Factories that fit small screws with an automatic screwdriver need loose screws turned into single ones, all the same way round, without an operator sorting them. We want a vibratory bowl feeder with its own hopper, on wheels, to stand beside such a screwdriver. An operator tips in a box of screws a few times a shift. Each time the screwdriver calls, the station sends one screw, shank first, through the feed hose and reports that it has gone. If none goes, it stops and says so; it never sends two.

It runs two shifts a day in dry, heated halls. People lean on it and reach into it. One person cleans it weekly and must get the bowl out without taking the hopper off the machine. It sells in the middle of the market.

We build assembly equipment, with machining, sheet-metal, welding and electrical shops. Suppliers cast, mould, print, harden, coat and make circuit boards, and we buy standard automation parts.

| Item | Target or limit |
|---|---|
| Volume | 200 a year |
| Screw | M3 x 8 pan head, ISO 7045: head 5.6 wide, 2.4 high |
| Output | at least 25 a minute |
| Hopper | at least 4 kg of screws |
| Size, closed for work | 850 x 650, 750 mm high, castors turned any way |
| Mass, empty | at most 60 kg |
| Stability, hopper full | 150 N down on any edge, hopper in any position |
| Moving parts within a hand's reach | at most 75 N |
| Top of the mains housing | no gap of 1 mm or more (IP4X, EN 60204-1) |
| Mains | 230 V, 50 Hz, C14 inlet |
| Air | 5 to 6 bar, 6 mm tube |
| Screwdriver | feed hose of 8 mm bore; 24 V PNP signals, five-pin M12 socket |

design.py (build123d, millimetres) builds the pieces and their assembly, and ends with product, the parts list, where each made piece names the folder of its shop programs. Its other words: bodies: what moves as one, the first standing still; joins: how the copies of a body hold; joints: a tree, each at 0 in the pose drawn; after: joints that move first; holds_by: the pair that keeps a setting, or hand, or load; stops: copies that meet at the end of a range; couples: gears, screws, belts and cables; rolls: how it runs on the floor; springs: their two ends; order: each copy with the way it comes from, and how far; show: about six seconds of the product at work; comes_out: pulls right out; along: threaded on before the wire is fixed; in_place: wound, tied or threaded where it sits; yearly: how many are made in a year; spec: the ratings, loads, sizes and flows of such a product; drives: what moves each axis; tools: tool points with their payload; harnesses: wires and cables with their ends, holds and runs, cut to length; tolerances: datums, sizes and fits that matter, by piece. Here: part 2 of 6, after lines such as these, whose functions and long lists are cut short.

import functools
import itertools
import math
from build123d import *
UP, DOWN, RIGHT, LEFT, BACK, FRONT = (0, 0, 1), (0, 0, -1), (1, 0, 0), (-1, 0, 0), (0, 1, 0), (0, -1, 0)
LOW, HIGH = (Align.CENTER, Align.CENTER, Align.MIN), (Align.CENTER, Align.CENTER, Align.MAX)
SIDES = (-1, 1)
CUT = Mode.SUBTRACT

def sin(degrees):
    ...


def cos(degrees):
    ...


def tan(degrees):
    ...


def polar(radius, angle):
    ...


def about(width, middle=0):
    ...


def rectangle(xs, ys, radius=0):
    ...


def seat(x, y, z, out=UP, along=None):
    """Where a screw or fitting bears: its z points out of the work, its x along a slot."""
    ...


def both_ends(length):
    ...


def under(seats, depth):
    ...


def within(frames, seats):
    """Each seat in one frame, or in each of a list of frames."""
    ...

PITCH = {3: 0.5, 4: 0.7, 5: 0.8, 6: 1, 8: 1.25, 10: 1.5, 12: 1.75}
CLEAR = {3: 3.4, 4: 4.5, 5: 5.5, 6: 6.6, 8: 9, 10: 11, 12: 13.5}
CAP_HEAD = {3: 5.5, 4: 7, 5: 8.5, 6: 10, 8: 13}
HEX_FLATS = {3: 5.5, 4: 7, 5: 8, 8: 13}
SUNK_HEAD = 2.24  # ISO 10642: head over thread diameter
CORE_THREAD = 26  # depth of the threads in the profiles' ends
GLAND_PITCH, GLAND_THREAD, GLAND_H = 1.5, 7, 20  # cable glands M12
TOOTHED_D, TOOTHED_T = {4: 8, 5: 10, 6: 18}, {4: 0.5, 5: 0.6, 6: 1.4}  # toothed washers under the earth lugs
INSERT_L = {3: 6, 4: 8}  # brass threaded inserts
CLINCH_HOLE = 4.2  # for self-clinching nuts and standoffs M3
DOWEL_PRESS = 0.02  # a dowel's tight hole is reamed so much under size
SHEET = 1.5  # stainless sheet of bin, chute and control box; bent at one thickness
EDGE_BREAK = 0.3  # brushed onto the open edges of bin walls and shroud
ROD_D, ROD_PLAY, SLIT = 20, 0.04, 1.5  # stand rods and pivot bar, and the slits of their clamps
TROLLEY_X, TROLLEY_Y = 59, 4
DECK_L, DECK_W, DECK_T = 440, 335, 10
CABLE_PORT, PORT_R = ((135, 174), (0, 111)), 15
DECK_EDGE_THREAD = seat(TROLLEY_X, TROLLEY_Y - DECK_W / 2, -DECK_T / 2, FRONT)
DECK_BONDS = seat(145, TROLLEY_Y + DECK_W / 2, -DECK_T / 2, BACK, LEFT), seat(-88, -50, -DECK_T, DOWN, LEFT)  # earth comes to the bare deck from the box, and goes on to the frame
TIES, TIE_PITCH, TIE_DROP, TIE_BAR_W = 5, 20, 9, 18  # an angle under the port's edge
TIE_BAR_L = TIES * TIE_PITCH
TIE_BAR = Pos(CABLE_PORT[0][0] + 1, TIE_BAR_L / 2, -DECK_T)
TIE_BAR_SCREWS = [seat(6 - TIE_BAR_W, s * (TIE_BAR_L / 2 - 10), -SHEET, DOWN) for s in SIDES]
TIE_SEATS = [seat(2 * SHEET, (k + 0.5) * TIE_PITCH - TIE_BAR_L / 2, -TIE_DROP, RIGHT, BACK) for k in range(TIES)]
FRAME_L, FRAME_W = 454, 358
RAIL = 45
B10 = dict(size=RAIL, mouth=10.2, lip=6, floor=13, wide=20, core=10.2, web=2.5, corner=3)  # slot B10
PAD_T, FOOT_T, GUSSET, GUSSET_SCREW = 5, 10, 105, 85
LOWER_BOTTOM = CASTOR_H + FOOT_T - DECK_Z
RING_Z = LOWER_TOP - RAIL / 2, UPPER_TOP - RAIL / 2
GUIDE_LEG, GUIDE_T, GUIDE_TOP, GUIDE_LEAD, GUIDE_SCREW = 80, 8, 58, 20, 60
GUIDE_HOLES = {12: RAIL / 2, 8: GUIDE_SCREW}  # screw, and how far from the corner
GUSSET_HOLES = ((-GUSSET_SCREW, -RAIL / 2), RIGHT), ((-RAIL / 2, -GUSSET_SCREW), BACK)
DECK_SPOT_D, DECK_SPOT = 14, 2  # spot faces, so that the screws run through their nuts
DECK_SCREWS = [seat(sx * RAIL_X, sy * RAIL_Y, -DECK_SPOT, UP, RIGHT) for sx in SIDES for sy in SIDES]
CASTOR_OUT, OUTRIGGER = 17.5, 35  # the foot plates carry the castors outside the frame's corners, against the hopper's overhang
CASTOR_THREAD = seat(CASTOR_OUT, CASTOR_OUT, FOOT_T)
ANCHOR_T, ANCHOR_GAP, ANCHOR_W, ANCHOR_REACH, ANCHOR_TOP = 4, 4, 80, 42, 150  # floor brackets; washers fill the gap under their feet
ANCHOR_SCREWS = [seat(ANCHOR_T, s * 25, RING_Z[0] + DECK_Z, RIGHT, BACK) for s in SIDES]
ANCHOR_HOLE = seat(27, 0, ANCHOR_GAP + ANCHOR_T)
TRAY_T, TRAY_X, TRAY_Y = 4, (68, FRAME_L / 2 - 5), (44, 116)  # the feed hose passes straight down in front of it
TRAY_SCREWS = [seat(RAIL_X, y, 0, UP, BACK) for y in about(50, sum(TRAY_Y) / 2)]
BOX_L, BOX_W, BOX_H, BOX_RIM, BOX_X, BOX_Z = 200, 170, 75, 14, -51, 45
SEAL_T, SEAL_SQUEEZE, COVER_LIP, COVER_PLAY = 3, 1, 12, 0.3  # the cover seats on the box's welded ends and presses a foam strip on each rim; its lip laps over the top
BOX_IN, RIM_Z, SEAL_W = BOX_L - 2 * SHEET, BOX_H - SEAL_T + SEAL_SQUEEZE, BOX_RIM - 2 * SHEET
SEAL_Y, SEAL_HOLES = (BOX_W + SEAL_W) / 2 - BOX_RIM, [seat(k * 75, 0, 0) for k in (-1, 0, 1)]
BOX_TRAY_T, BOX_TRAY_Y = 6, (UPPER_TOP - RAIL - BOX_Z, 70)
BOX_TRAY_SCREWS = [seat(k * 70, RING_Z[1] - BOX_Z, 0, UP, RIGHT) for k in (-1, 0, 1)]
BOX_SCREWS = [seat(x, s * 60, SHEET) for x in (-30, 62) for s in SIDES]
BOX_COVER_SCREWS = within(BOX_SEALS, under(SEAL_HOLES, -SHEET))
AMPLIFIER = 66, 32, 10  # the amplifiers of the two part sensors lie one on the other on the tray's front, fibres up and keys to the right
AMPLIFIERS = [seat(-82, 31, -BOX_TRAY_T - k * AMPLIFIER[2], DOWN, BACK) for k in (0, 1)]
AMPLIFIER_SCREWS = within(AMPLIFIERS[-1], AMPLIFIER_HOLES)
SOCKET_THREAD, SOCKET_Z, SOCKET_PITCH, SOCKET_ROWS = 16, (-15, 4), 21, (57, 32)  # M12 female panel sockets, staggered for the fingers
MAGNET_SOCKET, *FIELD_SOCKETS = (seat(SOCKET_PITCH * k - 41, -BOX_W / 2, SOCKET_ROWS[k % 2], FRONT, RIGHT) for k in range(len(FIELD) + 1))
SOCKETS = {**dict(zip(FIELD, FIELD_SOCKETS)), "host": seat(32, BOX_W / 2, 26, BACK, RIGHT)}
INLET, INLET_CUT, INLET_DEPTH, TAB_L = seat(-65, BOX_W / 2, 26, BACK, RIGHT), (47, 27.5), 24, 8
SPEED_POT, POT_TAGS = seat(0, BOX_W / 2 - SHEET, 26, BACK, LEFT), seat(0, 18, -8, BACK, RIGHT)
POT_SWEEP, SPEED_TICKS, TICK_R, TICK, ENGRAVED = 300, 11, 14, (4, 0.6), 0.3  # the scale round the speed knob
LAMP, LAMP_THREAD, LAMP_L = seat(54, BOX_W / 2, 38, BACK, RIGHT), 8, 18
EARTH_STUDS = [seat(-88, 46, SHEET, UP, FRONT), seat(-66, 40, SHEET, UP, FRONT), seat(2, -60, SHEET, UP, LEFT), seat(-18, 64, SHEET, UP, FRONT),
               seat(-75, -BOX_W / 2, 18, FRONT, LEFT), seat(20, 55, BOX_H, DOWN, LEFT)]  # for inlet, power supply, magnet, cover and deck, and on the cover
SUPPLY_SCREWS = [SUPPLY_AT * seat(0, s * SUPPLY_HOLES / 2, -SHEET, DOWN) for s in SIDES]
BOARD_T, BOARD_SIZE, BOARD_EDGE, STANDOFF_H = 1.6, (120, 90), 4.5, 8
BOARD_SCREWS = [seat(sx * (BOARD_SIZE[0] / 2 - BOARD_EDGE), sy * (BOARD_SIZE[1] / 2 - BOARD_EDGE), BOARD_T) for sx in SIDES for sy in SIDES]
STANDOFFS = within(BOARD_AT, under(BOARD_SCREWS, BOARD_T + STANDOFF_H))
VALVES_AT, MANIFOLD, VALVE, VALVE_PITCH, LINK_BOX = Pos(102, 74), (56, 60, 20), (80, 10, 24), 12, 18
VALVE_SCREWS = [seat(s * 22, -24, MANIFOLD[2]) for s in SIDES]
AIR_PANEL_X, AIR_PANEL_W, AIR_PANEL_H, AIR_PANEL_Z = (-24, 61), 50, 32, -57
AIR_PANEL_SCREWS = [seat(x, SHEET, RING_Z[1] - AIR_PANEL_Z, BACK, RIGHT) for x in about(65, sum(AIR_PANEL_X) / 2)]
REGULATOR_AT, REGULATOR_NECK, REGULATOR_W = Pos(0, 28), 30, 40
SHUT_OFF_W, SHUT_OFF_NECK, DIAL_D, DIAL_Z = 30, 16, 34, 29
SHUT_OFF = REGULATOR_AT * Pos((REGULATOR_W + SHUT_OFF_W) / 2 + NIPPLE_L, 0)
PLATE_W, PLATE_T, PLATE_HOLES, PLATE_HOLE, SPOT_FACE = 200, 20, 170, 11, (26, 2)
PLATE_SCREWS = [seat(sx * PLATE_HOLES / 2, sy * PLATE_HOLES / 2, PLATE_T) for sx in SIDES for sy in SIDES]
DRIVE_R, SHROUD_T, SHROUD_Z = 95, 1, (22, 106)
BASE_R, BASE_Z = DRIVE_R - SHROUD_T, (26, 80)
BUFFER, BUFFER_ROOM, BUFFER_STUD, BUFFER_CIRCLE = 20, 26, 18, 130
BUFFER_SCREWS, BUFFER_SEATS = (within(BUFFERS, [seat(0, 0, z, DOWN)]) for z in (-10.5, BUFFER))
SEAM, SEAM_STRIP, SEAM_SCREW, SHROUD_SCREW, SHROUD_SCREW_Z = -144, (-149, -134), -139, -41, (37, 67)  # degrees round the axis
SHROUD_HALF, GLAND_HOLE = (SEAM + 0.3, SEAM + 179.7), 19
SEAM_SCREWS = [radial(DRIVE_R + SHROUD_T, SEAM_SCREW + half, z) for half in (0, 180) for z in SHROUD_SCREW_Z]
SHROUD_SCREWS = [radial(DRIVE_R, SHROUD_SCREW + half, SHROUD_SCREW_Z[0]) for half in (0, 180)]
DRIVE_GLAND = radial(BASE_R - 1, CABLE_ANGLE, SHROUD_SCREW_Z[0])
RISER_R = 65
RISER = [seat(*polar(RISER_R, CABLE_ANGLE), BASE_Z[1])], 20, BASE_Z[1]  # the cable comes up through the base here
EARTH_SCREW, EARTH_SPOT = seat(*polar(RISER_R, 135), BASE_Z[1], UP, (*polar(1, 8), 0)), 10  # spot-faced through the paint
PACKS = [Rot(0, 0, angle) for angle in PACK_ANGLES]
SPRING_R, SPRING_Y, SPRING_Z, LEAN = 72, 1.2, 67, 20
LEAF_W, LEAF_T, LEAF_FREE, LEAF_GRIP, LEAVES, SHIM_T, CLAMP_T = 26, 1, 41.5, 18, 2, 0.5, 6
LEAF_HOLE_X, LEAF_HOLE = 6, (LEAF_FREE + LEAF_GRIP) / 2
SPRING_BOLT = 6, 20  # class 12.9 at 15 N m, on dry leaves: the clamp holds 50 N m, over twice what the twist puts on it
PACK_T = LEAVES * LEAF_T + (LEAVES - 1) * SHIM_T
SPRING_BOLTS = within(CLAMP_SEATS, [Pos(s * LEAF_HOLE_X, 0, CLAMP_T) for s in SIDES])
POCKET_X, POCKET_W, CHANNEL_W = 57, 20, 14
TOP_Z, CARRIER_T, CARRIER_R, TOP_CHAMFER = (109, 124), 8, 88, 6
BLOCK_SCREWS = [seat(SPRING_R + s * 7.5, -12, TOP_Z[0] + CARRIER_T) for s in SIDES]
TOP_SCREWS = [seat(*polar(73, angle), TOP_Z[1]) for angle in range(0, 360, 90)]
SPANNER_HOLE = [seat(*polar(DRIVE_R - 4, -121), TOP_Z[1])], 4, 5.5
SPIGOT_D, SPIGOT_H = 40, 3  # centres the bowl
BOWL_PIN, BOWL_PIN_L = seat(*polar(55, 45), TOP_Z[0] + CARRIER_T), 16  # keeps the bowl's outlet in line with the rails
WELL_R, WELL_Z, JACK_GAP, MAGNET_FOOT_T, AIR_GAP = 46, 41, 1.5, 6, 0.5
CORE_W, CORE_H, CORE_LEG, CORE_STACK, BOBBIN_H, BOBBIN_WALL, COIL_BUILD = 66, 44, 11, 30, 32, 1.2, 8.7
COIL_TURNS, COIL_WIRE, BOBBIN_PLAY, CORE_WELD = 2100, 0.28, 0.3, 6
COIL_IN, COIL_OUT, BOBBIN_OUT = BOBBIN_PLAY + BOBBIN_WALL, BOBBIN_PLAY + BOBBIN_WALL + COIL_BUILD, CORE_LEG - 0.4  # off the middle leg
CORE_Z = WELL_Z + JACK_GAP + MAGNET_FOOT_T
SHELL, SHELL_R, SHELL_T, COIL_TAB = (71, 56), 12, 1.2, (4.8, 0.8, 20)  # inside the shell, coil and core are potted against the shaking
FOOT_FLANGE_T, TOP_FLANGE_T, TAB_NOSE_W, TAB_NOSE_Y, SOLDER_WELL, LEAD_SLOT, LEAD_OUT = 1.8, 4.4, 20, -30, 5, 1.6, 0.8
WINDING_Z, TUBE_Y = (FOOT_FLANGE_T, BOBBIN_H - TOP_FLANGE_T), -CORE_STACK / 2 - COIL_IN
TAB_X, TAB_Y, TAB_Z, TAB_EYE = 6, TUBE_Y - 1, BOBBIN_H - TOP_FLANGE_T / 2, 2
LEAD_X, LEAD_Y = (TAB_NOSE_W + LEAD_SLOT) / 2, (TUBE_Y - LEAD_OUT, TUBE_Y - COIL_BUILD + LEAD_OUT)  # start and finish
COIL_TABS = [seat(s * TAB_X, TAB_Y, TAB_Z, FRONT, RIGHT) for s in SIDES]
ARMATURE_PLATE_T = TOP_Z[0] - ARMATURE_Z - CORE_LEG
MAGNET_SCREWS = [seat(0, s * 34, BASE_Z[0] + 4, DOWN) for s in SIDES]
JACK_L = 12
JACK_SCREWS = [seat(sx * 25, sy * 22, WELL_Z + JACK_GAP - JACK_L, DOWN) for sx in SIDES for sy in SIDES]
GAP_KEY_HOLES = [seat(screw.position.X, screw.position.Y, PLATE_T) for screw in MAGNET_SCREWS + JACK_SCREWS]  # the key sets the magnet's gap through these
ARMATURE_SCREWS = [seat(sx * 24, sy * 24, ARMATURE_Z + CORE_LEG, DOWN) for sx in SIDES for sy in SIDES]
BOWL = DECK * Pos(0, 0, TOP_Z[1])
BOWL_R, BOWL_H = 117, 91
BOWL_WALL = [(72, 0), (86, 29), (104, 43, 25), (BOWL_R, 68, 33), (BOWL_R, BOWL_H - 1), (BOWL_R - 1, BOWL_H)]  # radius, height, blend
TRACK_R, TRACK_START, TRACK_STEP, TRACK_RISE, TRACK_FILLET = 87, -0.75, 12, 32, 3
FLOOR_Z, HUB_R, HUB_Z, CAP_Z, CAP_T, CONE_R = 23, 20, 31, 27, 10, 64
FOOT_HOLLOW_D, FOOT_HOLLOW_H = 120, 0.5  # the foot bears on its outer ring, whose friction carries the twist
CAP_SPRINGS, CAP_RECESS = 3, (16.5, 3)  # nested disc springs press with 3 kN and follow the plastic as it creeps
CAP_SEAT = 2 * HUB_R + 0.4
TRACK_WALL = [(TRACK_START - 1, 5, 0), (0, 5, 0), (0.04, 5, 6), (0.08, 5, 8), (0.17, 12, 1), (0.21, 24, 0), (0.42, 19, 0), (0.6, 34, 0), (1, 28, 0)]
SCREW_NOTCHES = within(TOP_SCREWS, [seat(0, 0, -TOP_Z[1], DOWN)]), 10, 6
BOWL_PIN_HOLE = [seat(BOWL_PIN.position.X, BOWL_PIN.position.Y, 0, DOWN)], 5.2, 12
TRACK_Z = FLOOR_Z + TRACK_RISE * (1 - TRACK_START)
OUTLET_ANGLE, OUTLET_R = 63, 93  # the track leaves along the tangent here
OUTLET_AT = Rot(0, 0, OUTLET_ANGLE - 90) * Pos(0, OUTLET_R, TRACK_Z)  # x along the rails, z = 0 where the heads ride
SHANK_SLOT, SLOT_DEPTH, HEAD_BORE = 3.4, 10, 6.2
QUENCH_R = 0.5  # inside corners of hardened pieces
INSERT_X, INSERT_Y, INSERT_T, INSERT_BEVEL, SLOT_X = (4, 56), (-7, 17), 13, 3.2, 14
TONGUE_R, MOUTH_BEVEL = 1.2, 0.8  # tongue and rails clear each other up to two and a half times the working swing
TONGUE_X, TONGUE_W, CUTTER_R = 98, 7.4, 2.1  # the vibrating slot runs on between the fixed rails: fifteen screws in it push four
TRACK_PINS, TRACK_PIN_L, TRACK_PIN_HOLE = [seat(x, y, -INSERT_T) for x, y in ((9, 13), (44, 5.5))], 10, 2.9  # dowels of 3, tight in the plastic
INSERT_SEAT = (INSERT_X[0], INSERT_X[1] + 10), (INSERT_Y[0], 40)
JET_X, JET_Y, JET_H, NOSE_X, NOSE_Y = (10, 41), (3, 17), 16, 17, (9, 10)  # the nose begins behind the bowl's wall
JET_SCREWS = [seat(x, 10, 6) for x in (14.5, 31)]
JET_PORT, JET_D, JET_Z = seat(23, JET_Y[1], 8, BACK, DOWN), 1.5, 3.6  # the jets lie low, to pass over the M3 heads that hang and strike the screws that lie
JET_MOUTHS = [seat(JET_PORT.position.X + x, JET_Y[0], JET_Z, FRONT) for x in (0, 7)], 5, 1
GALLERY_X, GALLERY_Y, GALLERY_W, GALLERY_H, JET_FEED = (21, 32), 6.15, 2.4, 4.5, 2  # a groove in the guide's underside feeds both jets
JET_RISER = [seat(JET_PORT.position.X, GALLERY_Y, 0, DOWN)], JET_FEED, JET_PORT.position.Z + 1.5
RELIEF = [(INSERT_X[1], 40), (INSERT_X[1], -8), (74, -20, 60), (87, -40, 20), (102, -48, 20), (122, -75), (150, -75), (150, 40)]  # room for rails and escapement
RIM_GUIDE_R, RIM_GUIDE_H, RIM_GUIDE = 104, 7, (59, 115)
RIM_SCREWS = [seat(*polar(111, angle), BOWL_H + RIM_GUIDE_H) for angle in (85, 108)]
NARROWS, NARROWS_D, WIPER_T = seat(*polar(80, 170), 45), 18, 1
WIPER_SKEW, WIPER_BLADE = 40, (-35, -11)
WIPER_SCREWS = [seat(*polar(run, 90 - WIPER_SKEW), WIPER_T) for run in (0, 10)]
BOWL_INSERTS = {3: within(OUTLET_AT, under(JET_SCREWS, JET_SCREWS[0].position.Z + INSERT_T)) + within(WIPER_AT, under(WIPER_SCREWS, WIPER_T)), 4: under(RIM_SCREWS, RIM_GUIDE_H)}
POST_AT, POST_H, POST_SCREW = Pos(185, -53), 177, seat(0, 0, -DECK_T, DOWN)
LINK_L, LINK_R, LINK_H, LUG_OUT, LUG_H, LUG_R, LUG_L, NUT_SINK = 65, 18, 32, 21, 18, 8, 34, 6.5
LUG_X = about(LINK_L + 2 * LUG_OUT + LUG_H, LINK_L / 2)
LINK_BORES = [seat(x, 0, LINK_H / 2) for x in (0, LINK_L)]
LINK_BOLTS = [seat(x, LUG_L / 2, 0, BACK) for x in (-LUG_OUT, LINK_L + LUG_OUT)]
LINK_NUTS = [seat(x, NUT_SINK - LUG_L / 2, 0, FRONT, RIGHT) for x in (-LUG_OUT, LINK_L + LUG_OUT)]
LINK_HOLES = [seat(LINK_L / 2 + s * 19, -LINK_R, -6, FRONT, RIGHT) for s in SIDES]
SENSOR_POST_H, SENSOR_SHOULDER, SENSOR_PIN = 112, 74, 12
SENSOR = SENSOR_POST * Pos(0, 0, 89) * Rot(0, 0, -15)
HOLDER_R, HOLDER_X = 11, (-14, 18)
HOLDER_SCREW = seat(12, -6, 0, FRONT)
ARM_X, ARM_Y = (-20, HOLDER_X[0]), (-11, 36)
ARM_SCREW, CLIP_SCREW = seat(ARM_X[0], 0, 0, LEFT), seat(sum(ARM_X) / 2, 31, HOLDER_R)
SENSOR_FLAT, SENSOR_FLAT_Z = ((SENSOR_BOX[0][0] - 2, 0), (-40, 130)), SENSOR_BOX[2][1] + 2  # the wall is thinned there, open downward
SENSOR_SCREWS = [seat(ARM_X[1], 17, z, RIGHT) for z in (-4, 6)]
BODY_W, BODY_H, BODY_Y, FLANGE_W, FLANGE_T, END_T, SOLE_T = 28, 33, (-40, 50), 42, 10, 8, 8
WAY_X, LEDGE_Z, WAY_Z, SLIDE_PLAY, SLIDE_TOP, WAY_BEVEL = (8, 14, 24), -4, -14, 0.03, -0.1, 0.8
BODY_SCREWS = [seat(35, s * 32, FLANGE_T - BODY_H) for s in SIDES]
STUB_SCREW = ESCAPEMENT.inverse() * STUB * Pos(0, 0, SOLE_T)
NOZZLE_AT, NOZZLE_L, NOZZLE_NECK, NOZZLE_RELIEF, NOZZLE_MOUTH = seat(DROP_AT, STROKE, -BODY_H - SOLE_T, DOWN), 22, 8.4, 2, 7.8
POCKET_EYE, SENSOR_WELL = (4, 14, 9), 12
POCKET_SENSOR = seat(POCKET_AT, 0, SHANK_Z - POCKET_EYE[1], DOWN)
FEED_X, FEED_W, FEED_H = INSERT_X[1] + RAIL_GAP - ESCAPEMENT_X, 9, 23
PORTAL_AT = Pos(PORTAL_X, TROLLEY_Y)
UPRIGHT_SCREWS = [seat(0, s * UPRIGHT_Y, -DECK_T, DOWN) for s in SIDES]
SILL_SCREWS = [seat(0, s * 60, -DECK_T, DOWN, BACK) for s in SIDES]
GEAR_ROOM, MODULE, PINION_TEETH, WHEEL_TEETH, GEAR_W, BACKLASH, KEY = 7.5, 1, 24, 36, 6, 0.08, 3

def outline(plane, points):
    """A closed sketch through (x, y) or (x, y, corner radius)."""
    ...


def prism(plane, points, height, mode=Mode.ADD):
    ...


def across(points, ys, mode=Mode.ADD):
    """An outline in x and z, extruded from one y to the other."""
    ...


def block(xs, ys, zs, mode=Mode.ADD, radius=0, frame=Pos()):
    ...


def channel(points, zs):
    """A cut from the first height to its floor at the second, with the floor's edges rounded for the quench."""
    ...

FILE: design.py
def turned(points, mode=Mode.ADD, angles=(0, 360)):
    revolve(outline(Plane.XZ.rotated((0, 0, angles[0])), points), Axis.Z, angles[1] - angles[0], mode=mode)


def hexagon(flats, zs, mode=Mode.ADD, frame=Pos()):
    prism(Plane(frame).offset(zs[0]), [polar(flats / 2 / cos(30), angle) for angle in range(0, 360, 60)], zs[1] - zs[0], mode)


def drill(seats, d, depth, mode=CUT):
    with Locations(*seats):
        Cylinder(d / 2, depth, align=HIGH, mode=mode)


def boss(seats, d, height, mode=Mode.ADD):
    with Locations(*seats):
        Cylinder(d / 2, height, align=LOW, mode=mode)


def tap_drill(d, pitch=None):
    return round(d - (pitch or PITCH[d]) + 0.01, 1)


def tap(seats, d, screw_length, pitch=None):
    """A blind thread for a screw of that length, with the tap drill running on under it."""
    drill(seats, d, screw_length + 1.5 * (pitch or PITCH[d]))
    drill(seats, tap_drill(d, pitch), screw_length + 3.5 * (pitch or PITCH[d]))


def countersink(seats, d, depth):
    drill(seats, CLEAR[d], depth)
    with Locations(*seats):
        Cone(d / 2, SUNK_HEAD * d / 2, (SUNK_HEAD - 1) * d / 2, align=HIGH, mode=CUT)


def counterbore(seats, d, depth, head_room):
    drill(seats, CLEAR[d], depth)
    boss(seats, CAP_HEAD[d] + 1, head_room, CUT)


def flange(sheet, start, end, angle, leg, t=SHEET):
    """Folds a leg up from the edge start-end of a sheet that lies to the right of it. leg: a length, or an outline along and off the bend."""
    a, b = sheet.from_local_coords(start), sheet.from_local_coords(end)
    edge, length = Plane(a, x_dir=b - a, z_dir=sheet.z_dir), (b - a).length
    centre = a + edge.z_dir * 2 * t
    revolve(outline(Plane(a, x_dir=edge.x_dir, z_dir=-edge.y_dir), rectangle((0, length), (0, t))), Axis(centre, edge.x_dir), angle)
    normal = edge.z_dir * cos(angle) - edge.y_dir * sin(angle)
    folded = Plane(centre - normal * 2 * t, x_dir=edge.x_dir, z_dir=normal)
    prism(folded, leg if isinstance(leg, list) else rectangle((0, length), (0, leg)), t)
    return folded


def rod(d, zs, edge=1):
    turned([(0, zs[0]), (d / 2 - edge, zs[0]), (d / 2, zs[0] + edge), (d / 2, zs[1] - edge), (d / 2 - edge, zs[1]), (0, zs[1])])


def slotted_profile(length, size, mouth, lip, floor, wide, core, web, corner):
    """A square profile with four T-slots, along z about its middle."""
    face, root = size / 2, size / 2 - floor
    half = [(mouth / 2 + 1, face), (mouth / 2 + 1, face - 0.6), (mouth / 2, face - 0.6), (mouth / 2, face - lip), (wide / 2, face - lip), (wide / 2, wide / 2 + web), (root - web, root)]
    void = face - wide / 2 - 2 * web
    with BuildSketch(mode=Mode.PRIVATE) as section:
        RectangleRounded(size, size, corner)
        Circle(core / 2, mode=CUT)
        with PolarLocations(0, 4):
            Polygon(*half[::-1], *[(-x, y) for x, y in half], align=None, mode=CUT)
        with GridLocations(face + wide / 2, face + wide / 2, 2, 2):
            RectangleRounded(void, void, 0.8, mode=CUT)
    extrude(section.sketch, amount=length / 2, both=True)


def spur_teeth(teeth, width):
    """Involute teeth at 20 degrees, one of them on +x."""
    pitch_r = MODULE * teeth / 2
    base_r, root_r, tip_r = pitch_r * cos(20), pitch_r - 1.25 * MODULE, pitch_r + MODULE
    unwound = lambda r: math.degrees(math.sqrt((r / base_r) ** 2 - 1) - math.acos(base_r / r))
    half = lambda r: 90 / teeth - math.degrees(BACKLASH / 2 / pitch_r) + unwound(pitch_r) - unwound(max(r, base_r))
    with BuildSketch(mode=Mode.PRIVATE) as gear:
        with BuildLine():
            for middle in (360 * k / teeth for k in range(teeth)):
                rising, falling = ([polar(r, middle + s * half(r)) for r in (max(root_r, base_r), pitch_r, tip_r)] for s in SIDES)
                roots = [polar(root_r, middle + turn) for turn in (-half(root_r), half(root_r), 360 / teeth - half(root_r))]
                ThreePointArc(*rising)
                ThreePointArc(*falling)
                RadiusArc(rising[-1], falling[-1], -tip_r)
                RadiusArc(roots[1], roots[2], -root_r)
                if root_r < base_r:
                    Line(roots[0], rising[0])
                    Line(roots[1], falling[0])
        make_face()
    extrude(gear.sketch, amount=width, dir=UP)


# ---------------------------------------------------------------- trolley and deck
def make_long_rail():
    with BuildPart() as rail:
        slotted_profile(FRAME_L, **B10)
        drill(both_ends(FRAME_L), 12, CORE_THREAD)  # M12 in the core
    return rail.part


def make_cross_rail():
    with BuildPart() as rail:
        slotted_profile(FRAME_W - 2 * RAIL, **B10)
    return rail.part


def make_corner_guide():
    """Angle that ties the two rings together and stands above the deck to guide a hood."""
    end = GUIDE_T - GUIDE_LEG
    leg = [(end, LOWER_BOTTOM), (GUIDE_T, LOWER_BOTTOM), (GUIDE_T, GUIDE_TOP), (end + GUIDE_LEAD, GUIDE_TOP), (end, GUIDE_TOP - GUIDE_LEAD)]
    with BuildPart() as guide:
        prism(Plane.YZ, leg, GUIDE_T)
        across(leg, (0, GUIDE_T))
        for d, y in GUIDE_HOLES.items():
            countersink([seat(GUIDE_T, -y, z, RIGHT) for z in RING_Z], d, GUIDE_T)
    return guide.part


def make_mirrored_corner_guide():
    with BuildPart() as guide:
        mirror(make_corner_guide(), about=Plane.XZ)
    return guide.part


def gusset(thickness, *corner):
    prism(Plane.XY, [*corner, (-GUSSET, 0), (-GUSSET, -RAIL), (-RAIL, -GUSSET), (0, -GUSSET)], thickness)


def make_deck_pad():
    with BuildPart() as pad:
        gusset(PAD_T, (0, 0))
        countersink([seat(*at, PAD_T) for at, _ in GUSSET_HOLES], 6, PAD_T)
        drill([seat(-RAIL / 2, -RAIL / 2, PAD_T)], CLEAR[8], PAD_T)
    return pad.part


def make_foot_plate():
    with BuildPart() as plate:
        gusset(FOOT_T, (0, -OUTRIGGER, 20), (CASTOR_OUT + OUTRIGGER, CASTOR_OUT, 24), (CASTOR_OUT, CASTOR_OUT + OUTRIGGER, 24), (-OUTRIGGER, 0, 20))
        countersink([seat(*at, 0, DOWN) for at, _ in GUSSET_HOLES], 8, FOOT_T)
        drill([CASTOR_THREAD], 10, FOOT_T)  # M10 for the castor
    return plate.part


def make_floor_bracket():
    """Folded; a bolt through its foot into the floor holds the lower ring down when people lean on the hopper."""
    low, top = ANCHOR_GAP, ANCHOR_GAP + ANCHOR_T
    with BuildPart() as bracket:
        across([(0, low, 2 * ANCHOR_T), (ANCHOR_REACH, low), (ANCHOR_REACH, top), (ANCHOR_T, top, ANCHOR_T), (ANCHOR_T, ANCHOR_TOP), (0, ANCHOR_TOP)], about(ANCHOR_W))
        drill(ANCHOR_SCREWS, CLEAR[8], ANCHOR_T)
        drill([ANCHOR_HOLE], 12, ANCHOR_T)  # for an M10 anchor bolt
    return bracket.part


def make_deck():
    with BuildPart() as deck:
        block(about(DECK_L, TROLLEY_X), about(DECK_W, TROLLEY_Y), (-DECK_T, 0))
        block(*CABLE_PORT, (-DECK_T, 0), CUT, radius=PORT_R)
        chamfer(deck.faces().sort_by(Axis.Z)[-1].edges(), 1)
        drill(within(Pos(TROLLEY_X, TROLLEY_Y), DECK_SCREWS), CLEAR[8], DECK_T)
        boss(within(Pos(TROLLEY_X, TROLLEY_Y), DECK_SCREWS), DECK_SPOT_D, DECK_SPOT, CUT)
        drill(under(PLATE_SCREWS, PLATE_T), 8, DECK_T)  # M8
        countersink([*within(PORTAL_AT, UPRIGHT_SCREWS), POST_AT * POST_SCREW], 8, DECK_T)
        countersink(within(PORTAL_AT, SILL_SCREWS), 6, DECK_T)
        tap(within(TIE_BAR, TIE_BAR_SCREWS), 3, 8)
        tap([DECK_EDGE_THREAD, DECK_BONDS[0]], 5, 10)
        drill(DECK_BONDS[1:], 5, DECK_T)  # M5
        drill(under(GAP_KEY_HOLES, PLATE_T), PLATE_HOLE, DECK_T)
    return deck.part


def make_tie_bar():  # the cables are tied to it, clear of the port's edge
    seating = Plane((0, 0, 0), x_dir=RIGHT, z_dir=DOWN)
    with BuildPart() as bar:
        prism(seating, rectangle((-TIE_BAR_W, 0), about(TIE_BAR_L)), SHEET)
        flange(seating, (0, TIE_BAR_L / 2), (0, -TIE_BAR_L / 2), 90, TIE_DROP + 2)
        for slot in within(TIE_SEATS, [Pos(s * 2.5) for s in SIDES]):
            block(about(2), about(4), (-SHEET, 0), CUT, frame=slot)
        drill(TIE_BAR_SCREWS, CLEAR[3], SHEET)
    return bar.part


# ---------------------------------------------------------------- controls and valves
def make_box_tray():
    with BuildPart() as tray:
        block(about(BOX_L), BOX_TRAY_Y, (-BOX_TRAY_T, 0), radius=5)
        countersink(BOX_TRAY_SCREWS, 6, BOX_TRAY_T)
        drill(under(BOX_SCREWS, SHEET), 4, BOX_TRAY_T)  # M4
        boss(SUPPLY_SCREWS, 8, BOX_TRAY_T, CUT)
        drill(under(AMPLIFIER_SCREWS, len(AMPLIFIERS) * AMPLIFIER[2]), 3, BOX_TRAY_T)  # M3
    return tray.part


def make_tray():
    with BuildPart() as tray:
        block(TRAY_X, TRAY_Y, (-TRAY_T, 0), radius=5)
        drill(TRAY_SCREWS, CLEAR[6], TRAY_T)
        drill(within(VALVES_AT, under(VALVE_SCREWS, MANIFOLD[2])), 4, TRAY_T)  # M4
    return tray.part


def make_air_panel():
    """A shelf for the shut-off valve and the filter regulator."""
    (x0, x1), knee, leg = AIR_PANEL_X, 2 * SHEET, AIR_PANEL_H - 2 * SHEET
    with BuildPart() as panel:
        prism(Plane.XY, [(x0, knee), (x1, knee), (x1, AIR_PANEL_W, 5), (x0, AIR_PANEL_W, 5)], SHEET)
        flange(Plane.XY, (x1, knee), (x0, knee), 90, [(0, 0), (x1 - x0, 0), (x1 - x0, leg, 3), (0, leg, 3)])
        boss([REGULATOR_AT], REGULATOR_NECK + 0.5, SHEET, CUT)
        boss([SHUT_OFF], SHUT_OFF_NECK + 0.5, SHEET, CUT)
        drill(AIR_PANEL_SCREWS, CLEAR[6], SHEET)
    return panel.part


def make_control_box():
    """Back, top, bottom and their two rims in one strip: the bends run its whole length, with no relief."""
    x, y, wall = BOX_IN / 2, BOX_W / 2 - 2 * SHEET, RIM_Z - 4 * SHEET
    with BuildPart() as box:
        block((-x, x), (-y, y), (0, SHEET))
        for s in SIDES:
            side = flange(Plane.XY, (-s * x, s * y), (s * x, s * y), 90, wall)
            flange(side, (0, wall), (BOX_IN, wall), 90, SEAL_W)
        drill(BOX_SCREWS, CLEAR[4], SHEET)
        drill(under(BOX_COVER_SCREWS, SHEET + BOX_H - RIM_Z), CLINCH_HOLE, SHEET)
        drill([MAGNET_SOCKET, *SOCKETS.values()], SOCKET_THREAD + 0.2, SHEET)
        boss([SPEED_POT], 10.2, SHEET, CUT)
        with BuildSketch(Plane(SPEED_POT).offset(SHEET)):
            with PolarLocations(TICK_R, SPEED_TICKS, 90 - POT_SWEEP / 2, POT_SWEEP, endpoint=True):
                Rectangle(*TICK)
        extrude(amount=-ENGRAVED, mode=CUT)
        drill([LAMP], LAMP_THREAD + 0.2, SHEET)
        drill(EARTH_STUDS[:-1], 4, SHEET)
        drill(SUPPLY_SCREWS, CLEAR[3], SHEET)
        boss(STANDOFFS, CLINCH_HOLE, SHEET, CUT)
        block(*map(about, INLET_CUT), (-SHEET, 0), CUT, frame=INLET)
    return box.part


def make_box_end():
    """Seam-welded all along the box's edge."""
    with BuildPart() as plate:
        prism(Plane.YZ.offset(-SHEET / 2), rectangle(about(BOX_W), (0, BOX_H), 2 * SHEET), SHEET)
    return plate.part


def make_box_seal():
    with BuildPart() as seal:
        block(about(BOX_IN), about(SEAL_W), (-SEAL_T, 0))
        drill(SEAL_HOLES, CLEAR[4], SEAL_T)
    return seal.part


def make_control_box_cover():
    roof, x, knee = Plane((0, 0, BOX_H + SHEET), x_dir=LEFT, z_dir=DOWN), BOX_L / 2 + SHEET, BOX_W / 2 + COVER_PLAY - SHEET
    lip = COVER_LIP - 2 * SHEET
    with BuildPart() as cover:
        prism(roof, [(-x, -BOX_W / 2, 3), (x, -BOX_W / 2, 3), (x, knee), (-x, knee)], SHEET)
        flange(roof, (-x, knee), (x, knee), 90, [(0, 0), (2 * x, 0), (2 * x, lip, 3), (0, lip, 3)])
        drill(BOX_COVER_SCREWS, CLEAR[3], SHEET)
        drill(EARTH_STUDS[-1:], 4, SHEET)
    return cover.part


def make_controller_board():
    """Phase-angle control of the magnet with soft start, and the escapement's valve outputs."""
    with BuildPart() as board:
        block(*map(about, BOARD_SIZE), (0, BOARD_T), radius=2)
        drill(BOARD_SCREWS, 3.2, BOARD_T)
    return board.part


# ---------------------------------------------------------------- vibratory drive
def on_leaf(along, off):
    """y and z of a point so far along the leaves and off their lower seat."""
    return SPRING_Y + along * sin(LEAN) - off * cos(LEAN), SPRING_Z + along * cos(LEAN) + off * sin(LEAN)


def make_mounting_plate():
    with BuildPart() as plate:
        Box(PLATE_W, PLATE_W, PLATE_T, align=LOW)
        chamfer(plate.faces().sort_by(Axis.Z)[-1].edges(), 1)
        drill(PLATE_SCREWS, PLATE_HOLE, PLATE_T)  # wide, so that the outlet can be lined up with the rails
        drill(PLATE_SCREWS, *SPOT_FACE)
        counterbore(BUFFER_SCREWS, 6, PLATE_T, PLATE_T)
        drill(GAP_KEY_HOLES, PLATE_HOLE, PLATE_T)
    return plate.part


def spring_pocket():
    """Room for a pack, relieved behind its free length, and the channel through which drill, tap and key reach its lower bolts."""
    root, (low, high), far = -LEAF_FREE / 2, about(CHANNEL_W, -LEAF_HOLE), BASE_R
    corners = [(-far, POCKET_W), (-far, 0), (root, 0), (root + 8, -2), (far, -2), (far, POCKET_W), (high, POCKET_W), (high, far), (low, far), (low, POCKET_W)]
    return [on_leaf(*corner) for corner in corners]


def make_base_mass():
    with BuildPart() as base:
        rod(2 * BASE_R, BASE_Z)
        boss([seat(0, 0, WELL_Z)], 2 * WELL_R, BASE_Z[1], CUT)
        for pack in PACKS:
            prism(Plane(pack * Plane.YZ.offset(POCKET_X).location), spring_pocket(), BASE_R - POCKET_X, CUT)
        tap(within(PACKS, SPRING_BOLTS[:2]), *SPRING_BOLT)
        boss(BUFFER_SEATS, BUFFER_ROOM, BUFFER, CUT)
        tap(BUFFER_SEATS, 6, BUFFER_STUD)
        counterbore(MAGNET_SCREWS, 6, WELL_Z - BASE_Z[0], 5)
        drill(under(JACK_SCREWS, -5), 6, JACK_L + 5)  # M6
        tap(SEAM_SCREWS + SHROUD_SCREWS, 5, 8)
        tap([EARTH_SCREW], 4, 8)
        drill([EARTH_SCREW], EARTH_SPOT, TOOTHED_T[4])
        boss([DRIVE_GLAND], GLAND_HOLE, 2, CUT)
        tap([DRIVE_GLAND], 12, GLAND_THREAD + 2, GLAND_PITCH)
        drill([DRIVE_GLAND], tap_drill(12, GLAND_PITCH), BASE_R - RISER_R)
        drill(*RISER)
    return base.part


def spring_strip(length, thickness, holes):
    with BuildPart() as strip:
        block(about(LEAF_W), about(length), (0, thickness), radius=1.5)
        drill([seat(s * LEAF_HOLE_X, y, thickness) for y in holes for s in SIDES], CLEAR[SPRING_BOLT[0]], thickness)
    return strip.part


def make_leaf_spring():
    return spring_strip(LEAF_FREE + 2 * LEAF_GRIP, LEAF_T, (-LEAF_HOLE, LEAF_HOLE))


def make_spring_spacer():
    return spring_strip(LEAF_GRIP, SHIM_T, [0])


def make_spring_clamp():
    return spring_strip(LEAF_GRIP, CLAMP_T, [0])


def make_spring_block():
    (y, z), back = on_leaf(LEAF_FREE / 2, PACK_T), -22
    with BuildPart() as lug:
        prism(Plane.YZ.offset(SPRING_R - LEAF_W / 2), [(back, z), (y, z), (y + (TOP_Z[0] - z) * tan(LEAN), TOP_Z[0]), (back, TOP_Z[0])], LEAF_W)
        tap(SPRING_BOLTS[2:], *SPRING_BOLT)
        tap(BLOCK_SCREWS, 5, 20)
    return lug.part


def make_spring_carrier():  # its hub centres the top plate and the bowl
    (low, top), hub = TOP_Z, SPIGOT_D / 2 - 0.05
    with BuildPart() as carrier:
        turned([(0, low), (CARRIER_R, low), (CARRIER_R, low + CARRIER_T), (hub, low + CARRIER_T), (hub, top + SPIGOT_H - 1), (hub - 1, top + SPIGOT_H), (0, top + SPIGOT_H)])
        drill([seat(0, 0, top + SPIGOT_H)], 8, top + SPIGOT_H - low)  # M8 for the bowl
        countersink(within(PACKS, BLOCK_SCREWS), 5, CARRIER_T)
        drill(TOP_SCREWS + ARMATURE_SCREWS, 5, 2 * CARRIER_T)  # M5
    return carrier.part


def make_top_plate():
    (low, top), hollow, bore, skirt = TOP_Z, TOP_Z[0] + CARRIER_T, SPIGOT_D / 2, CARRIER_R + 0.5
    with BuildPart() as plate:
        turned([(bore, top), (bore, hollow + 0.5), (bore + 0.5, hollow), (skirt, hollow), (skirt, low), (DRIVE_R, low), (DRIVE_R, top - TOP_CHAMFER), (DRIVE_R - TOP_CHAMFER, top)])
        countersink(TOP_SCREWS, 5, top - hollow)
        drill(*SPANNER_HOLE)
        boss([BOWL_PIN], 5 - DOWEL_PRESS, BOWL_PIN_L, CUT)
    return plate.part


def make_magnet_foot():
    with BuildPart() as foot:
        drill([seat(0, 0, CORE_Z)], 2 * WELL_R - 4, MAGNET_FOOT_T, Mode.ADD)
        block(about(CORE_W + 10), about(2 * WELL_R), (WELL_Z, CORE_Z), Mode.INTERSECT)
        drill(MAGNET_SCREWS, 6, 20)  # M6
    return foot.part


def make_magnet_core():
    with BuildPart() as core:
        Box(CORE_W, CORE_STACK, CORE_H, align=LOW)
        with Locations(*[(s * 1.5 * CORE_LEG, 0, CORE_LEG) for s in SIDES]):
            Box(CORE_LEG, CORE_STACK, CORE_H, align=LOW, mode=CUT)
    return core.part


def round_tongue(gap, zs, mode=Mode.ADD):
    """A solid block that reaches that gap beyond the core's middle leg all round."""
    block(about(2 * CORE_LEG + 2 * gap), about(CORE_STACK + 2 * gap), zs, mode, radius=gap)


def coil_tab(mode=Mode.ADD, frame=Pos()):
    block(about(COIL_TAB[0]), about(COIL_TAB[1]), (0, COIL_TAB[2]), mode, frame=frame)


def make_bobbin():
    flange_z, well_z, side = (WINDING_Z[1], BOBBIN_H), (TAB_Z - COIL_TAB[1] / 2, BOBBIN_H), TAB_NOSE_W / 2
    with BuildPart() as bobbin:
        round_tongue(COIL_IN, (0, BOBBIN_H))
        round_tongue(BOBBIN_OUT, (0, FOOT_FLANGE_T))
        round_tongue(BOBBIN_OUT, flange_z)
        block(about(TAB_NOSE_W), (TAB_NOSE_Y, TUBE_Y), flange_z)
        round_tongue(BOBBIN_PLAY, (0, BOBBIN_H), CUT)
        for s, tab, slot in zip(SIDES, COIL_TABS, (about(LEAD_SLOT, LEAD_Y[0]), (TAB_NOSE_Y, LEAD_Y[1] + LEAD_SLOT / 2))):
            coil_tab(CUT, tab)
            block((s * (2 * TAB_X - side), s * side), (TUBE_Y - SOLDER_WELL, TUBE_Y), well_z, CUT)
            block(about(LEAD_SLOT, s * LEAD_X), (TAB_NOSE_Y, TUBE_Y), well_z, CUT)  # the resin runs in here
            block(about(LEAD_SLOT, s * LEAD_X), slot, flange_z, CUT)
    return bobbin.part


def make_coil():
    """The start comes up from the innermost layer and the finish from the outermost, each twisted fourfold"""
    eye, level, tail = TAB_Y - TAB_EYE, about(LEAD_OUT, TAB_Z), about(COIL_TAB[0], TAB_X)
    with BuildPart() as coil:
        round_tongue(COIL_OUT, WINDING_Z)
        round_tongue(COIL_IN, WINDING_Z, CUT)
        for s, y in zip(SIDES, LEAD_Y):
            block(about(LEAD_OUT, s * LEAD_X), about(LEAD_OUT, y), (WINDING_Z[1], level[1]))
            block(about(LEAD_OUT, s * LEAD_X), (y, eye), level)
            block((s * tail[1], s * (LEAD_X + LEAD_OUT / 2)), about(LEAD_OUT, eye), level)
            block((s * tail[0], s * (tail[1] + LEAD_OUT)), about(2 * LEAD_OUT, eye), (level[1], level[1] + LEAD_OUT))  # laid double over the tab's tail
    return coil.part


def make_coil_wrap():  # polyester tape over the outer layer
    with BuildPart() as wrap:
        round_tongue(BOBBIN_OUT, WINDING_Z)
        round_tongue(COIL_OUT, WINDING_Z, CUT)
    return wrap.part


def make_coil_shell():
    zs = -CORE_LEG, BOBBIN_H + 0.5
    with BuildPart() as shell:
        block(*[about(size + 2 * SHELL_T) for size in SHELL], zs, radius=SHELL_R + SHELL_T)
        block(*map(about, SHELL), zs, CUT, SHELL_R)
        block(about(TAB_NOSE_W + 0.3), (TAB_NOSE_Y, 0), (WINDING_Z[1], zs[1]), CUT)
    return shell.part

def make_potting():
    zs = -CORE_LEG, BOBBIN_H
    bead = [(CORE_STACK / 2 + CORE_WELD, zs[0]), (CORE_STACK / 2, zs[0] + CORE_WELD)]
    inside = [make_bobbin(), make_coil()]
    with BuildPart() as resin:
        block(*map(about, SHELL), zs, radius=SHELL_R)
        block(about(CORE_W), about(CORE_STACK), zs, CUT)
        prism(Plane.YZ.offset(-CORE_W / 2), bead + [(-y, z) for y, z in bead[::-1]], CORE_W, CUT)  # the core's welds
        round_tongue(BOBBIN_OUT, (0, WINDING_Z[1]), CUT)
        round_tongue(BOBBIN_PLAY, (0, BOBBIN_H), CUT)
        add(inside, mode=CUT)
        for tab in COIL_TABS:
            coil_tab(CUT, tab)
    return resin.part


def make_armature():
    with BuildPart() as armature:
        Box(CORE_W, CORE_STACK, CORE_LEG, align=LOW)
    return armature.part


def make_armature_plate():
    with BuildPart() as plate:
        block(about(CORE_W + 10), about(60), (TOP_Z[0] - ARMATURE_PLATE_T, TOP_Z[0]), radius=4)
        drill(ARMATURE_SCREWS, CLEAR[5], ARMATURE_PLATE_T)
    return plate.part


def shroud_half(shroud):
    turned(rectangle((BASE_R, DRIVE_R), SHROUD_Z), angles=SHROUD_HALF)
    chamfer(shroud.faces().filter_by(GeomType.CYLINDER).edges(), EDGE_BREAK)
    drill(SEAM_SCREWS[:2] + SHROUD_SCREWS[:1], CLEAR[5], 4)


def make_front_shroud():
    with BuildPart() as shroud:
        shroud_half(shroud)
        boss([DRIVE_GLAND], GLAND_HOLE, 4, CUT)
    return shroud.part


def make_rear_shroud():
    with BuildPart() as shroud:
        shroud_half(shroud)
    return shroud.part


def make_seam_strip():
    with BuildPart() as strip:
        turned(rectangle((DRIVE_R, DRIVE_R + SHROUD_T), SHROUD_Z), angles=SEAM_STRIP)
        drill(SEAM_SCREWS[:2], CLEAR[5], 4)
    return strip.part


# ---------------------------------------------------------------- bowl
def track_section(turn):
    """The room over the track at that turn; before its start, over the floor's edge."""
    (start, *before), (end, *after) = next(pair for pair in zip(TRACK_WALL, TRACK_WALL[1:]) if turn <= pair[1][0])
    lean, bay = (a + (b - a) * (turn - start) / (end - start) for a, b in zip(before, after))
    radius, z, high = TRACK_R + TRACK_STEP * turn + bay, FLOOR_Z + TRACK_RISE * max(turn - TRACK_START, 0), BOWL_H - FLOOR_Z + 2
    inner = CONE_R - 2 * TRACK_FILLET
    return outline(Plane.XZ.rotated((0, 0, OUTLET_ANGLE - 360 * turn)), [(inner, z, TRACK_FILLET), (radius, z, TRACK_FILLET), (radius + high * tan(lean), z + high), (inner, z + high)])


def make_bowl():
    with BuildPart() as bowl:
        turned([(0, 0), *BOWL_WALL, (0, BOWL_H)])
        turned([(0, HUB_Z), (HUB_R, HUB_Z), (CONE_R, FLOOR_Z + 0.2), (CONE_R, BOWL_H), (0, BOWL_H)], CUT)
        for start, stop in itertools.pairwise((TRACK_START - 1, TRACK_START - 0.5, TRACK_START, TRACK_START / 2, 0, 0.5, 1)):
            loft([track_section(start + (stop - start) * k / 12) for k in range(13)], mode=CUT)
        extrude(track_section(1), amount=SLOT_X, dir=Plane(OUTLET_AT).x_dir, mode=CUT)  # the track runs straight on to the outlet
        boss([NARROWS], NARROWS_D, BOWL_H, CUT)  # narrows the track to one file
        block(*INSERT_SEAT, (-INSERT_T, BOWL_H), CUT, radius=3, frame=OUTLET_AT)
        prism(Plane(OUTLET_AT).offset(-TRACK_Z), RELIEF, BOWL_H, CUT)
        block(*SENSOR_FLAT, (-BOWL_H, SENSOR_FLAT_Z), CUT, frame=BOWL.inverse() * SENSOR)
        boss([Pos()], FOOT_HOLLOW_D, FOOT_HOLLOW_H, CUT)
        boss([Pos()], SPIGOT_D, SPIGOT_H + 0.5, CUT)
        boss([Pos()], CLEAR[8], HUB_Z, CUT)
        boss([seat(0, 0, CAP_Z)], CAP_SEAT, CAP_T, CUT)
        drill(*SCREW_NOTCHES)
        drill(*BOWL_PIN_HOLE)
        drill(within(OUTLET_AT, TRACK_PINS), TRACK_PIN_HOLE, TRACK_PIN_L / 2)
        for d, seats in BOWL_INSERTS.items():
            drill(seats, d + 1, INSERT_L[d] + 1.5)
    return bowl.part


def make_bowl_washer():  # its cone sheds the screws that fall on it
    with BuildPart() as washer:
        turned([(0, 0), (HUB_R, 0), (HUB_R, HUB_Z - CAP_Z), (HUB_R - 8, CAP_T), (0, CAP_T)])
        drill([seat(0, 0, CAP_T)], CLEAR[8], CAP_T)
        drill([seat(0, 0, CAP_T)], *CAP_RECESS)
    return washer.part


def make_outlet_track():
    """The shanks drop into its slot, and the screws go on hanging by their heads; the others slide off its bevel."""
    (x0, x1), (y0, y1), (near, far) = INSERT_X, INSERT_Y, about(TONGUE_W)
    tongue = [(x1, near, CUTTER_R), (TONGUE_X, near, TONGUE_R), (TONGUE_X, far, TONGUE_R), (x1, far, CUTTER_R)]
    with BuildPart() as track:
        prism(Plane.XY.offset(-INSERT_T), [(x0, y0, 3.5), (x1, y0), *tongue, (x1, FEED_W), (JET_X[1], y1), (x0, y1)], INSERT_T)
        channel(rectangle((SLOT_X, TONGUE_X + 5), about(SHANK_SLOT), 1.6), (0, -SLOT_DEPTH))
        prism(Plane.YZ, [(y0, 0), (y0, -INSERT_BEVEL), (y0 + INSERT_BEVEL, 0)], TONGUE_X, CUT)
        drill(JET_SCREWS, CLEAR[3], 25)
        boss(TRACK_PINS, 3, TRACK_PIN_L / 2 + 1, CUT)
    return track.part


def make_outlet_guide():
    """Its nose leads the screws from the bowl's wall over the slot; its two air jets blow back what doesn't hang there."""
    (x0, x1), (y0, y1), tip = JET_X, JET_Y, INSERT_X[0] + 0.2
    with BuildPart() as guide:
        prism(Plane.XY, [(tip, NOSE_Y[0]), (NOSE_X, y0, 10), (x1, y0), (x1, y1), (x0, y1), (x0, NOSE_Y[1], 3.5), (tip, NOSE_Y[1])], JET_H)
        counterbore(JET_SCREWS, 3, JET_H, JET_H)
        tap([JET_PORT], 5, 4)
        drill([JET_PORT], JET_FEED, y1 - GALLERY_Y)
        drill(*JET_RISER)
        block(GALLERY_X, about(GALLERY_W, GALLERY_Y), (0, GALLERY_H), CUT, radius=1.1)
        drill(*JET_MOUTHS)
        drill(JET_MOUTHS[0], JET_D, GALLERY_Y - y0)
    return guide.part


def make_rim_guide():
    with BuildPart() as guide:
        turned(rectangle((RIM_GUIDE_R, BOWL_R), (BOWL_H, BOWL_H + RIM_GUIDE_H)), angles=RIM_GUIDE)
        countersink(RIM_SCREWS, 4, RIM_GUIDE_H)
    return guide.part


def make_wiper():  # sweeps off screws that ride on others
    tab = Plane((0, 0, WIPER_T), x_dir=RIGHT, z_dir=DOWN)
    tip, heel = WIPER_BLADE
    with BuildPart() as wiper:
        prism(tab, [(tip, -5), (-2, -5), (6, -14, 2), (13, -8, 2), (2, 5, 2), (tip, 5, 2)], WIPER_T)
        flange(tab, (heel, -5), (tip, -5), 90, 10, WIPER_T)
        drill(WIPER_SCREWS, CLEAR[3], WIPER_T)
    return wiper.part


# ---------------------------------------------------------------- stand
def make_stand_post():
    with BuildPart() as post:
        rod(ROD_D - ROD_PLAY, (0, POST_H))
        tap([POST_SCREW], 8, 25)
    return post.part


def make_sensor_post():
    with BuildPart() as post:
        rod(ROD_D - ROD_PLAY, (0, SENSOR_SHOULDER))
        rod(SENSOR_PIN - ROD_PLAY, (0, SENSOR_POST_H))
    return post.part


def make_escapement_stub():
    with BuildPart() as stub:
        rod(ROD_D - ROD_PLAY, (-LINK_H, 0))
        tap([seat(0, 0, SOLE_T)], 8, 20)
    return stub.part


def make_clamp_link():
    with BuildPart() as link:
        with BuildSketch():
            SlotCenterPoint((LINK_L / 2, 0), (LINK_L, 0), 2 * LINK_R)
        extrude(amount=LINK_H / 2, both=True)
        chamfer(link.edges().filter_by(Axis.Z, reverse=True), 1)
        across(rectangle(LUG_X, about(LUG_H), LUG_R), about(LUG_L))
        drill(LINK_BORES, ROD_D, LINK_H)
        for xs in ((-2 * LINK_R, 0), (LINK_L, LINK_L + 2 * LINK_R)):
            block(xs, about(SLIT), about(LINK_H), CUT)
        drill(LINK_BOLTS, CLEAR[8], LUG_L)
        for nut in LINK_NUTS:
            hexagon(HEX_FLATS[8] + 0.5, (0, NUT_SINK), CUT, nut)
        drill(LINK_HOLES, tap_drill(4), 2 * LINK_R)
        tap(LINK_HOLES, 4, 8)
    return link.part


def make_sensor_holder():
    with BuildPart() as holder:
        boss([seat(HOLDER_X[0], 0, 0, RIGHT)], 2 * HOLDER_R, HOLDER_X[1] - HOLDER_X[0])
        chamfer(holder.edges().filter_by(GeomType.CIRCLE).sort_by(Axis.X)[-1], 2)
        drill([seat(0, 0, HOLDER_R)], SENSOR_PIN, 2 * HOLDER_R)
        block((0, HOLDER_X[1]), about(SLIT), about(2 * HOLDER_R), CUT)
        drill([HOLDER_SCREW], 4, 2 * HOLDER_R)  # M4 beyond the slit
        counterbore([HOLDER_SCREW], 4, 6, HOLDER_R)
        drill([ARM_SCREW], 5, -ARM_X[0])  # M5
    return holder.part


def make_sensor_arm():
    with BuildPart() as arm:
        prism(Plane.YZ.offset(ARM_X[0]), rectangle(ARM_Y, about(2 * HOLDER_R), 2), ARM_X[1] - ARM_X[0])
        countersink([ARM_SCREW], 5, 6)
        drill(SENSOR_SCREWS, CLEAR[4], 6)
        tap([CLIP_SCREW], 3, 5)
    return arm.part


# ---------------------------------------------------------------- escapement
def slideway(play, rounded=()):
    """The section of the way or, with play, of the slide; rounded."""
    (left, step, right), top = WAY_X, SLIDE_TOP if play else 0
    corners = [(left + play, top), (left + play, LEDGE_Z + play), (step + 4 * play, LEDGE_Z + play), (step + 4 * play, WAY_Z + play), (right - play, WAY_Z + play), (right - play, top)]
    return [(*corner, QUENCH_R) if k in rounded else corner for k, corner in enumerate(corners)]


def bevel_way(piece, play, corners):
    """Clears the rounded corners of the mating piece."""
    section = slideway(play)
    chamfer([piece.edges().filter_by(Axis.Y).sort_by_distance((section[k][0], 0, section[k][1]))[0] for k in corners], WAY_BEVEL)


def make_escapement_sole():
    with BuildPart() as sole:
        block((0, FLANGE_W), (BODY_Y[0] - END_T, BODY_Y[1] + END_T), (-BODY_H - SOLE_T, -BODY_H))
        countersink([STUB_SCREW], 8, SOLE_T)
        drill(BODY_SCREWS, 5, FLANGE_T + SOLE_T)  # M5
        drill([NOZZLE_AT], 10, SOLE_T)  # M10 x 1
        boss([POCKET_SENSOR], SENSOR_WELL, BODY_H, CUT)
    return sole.part
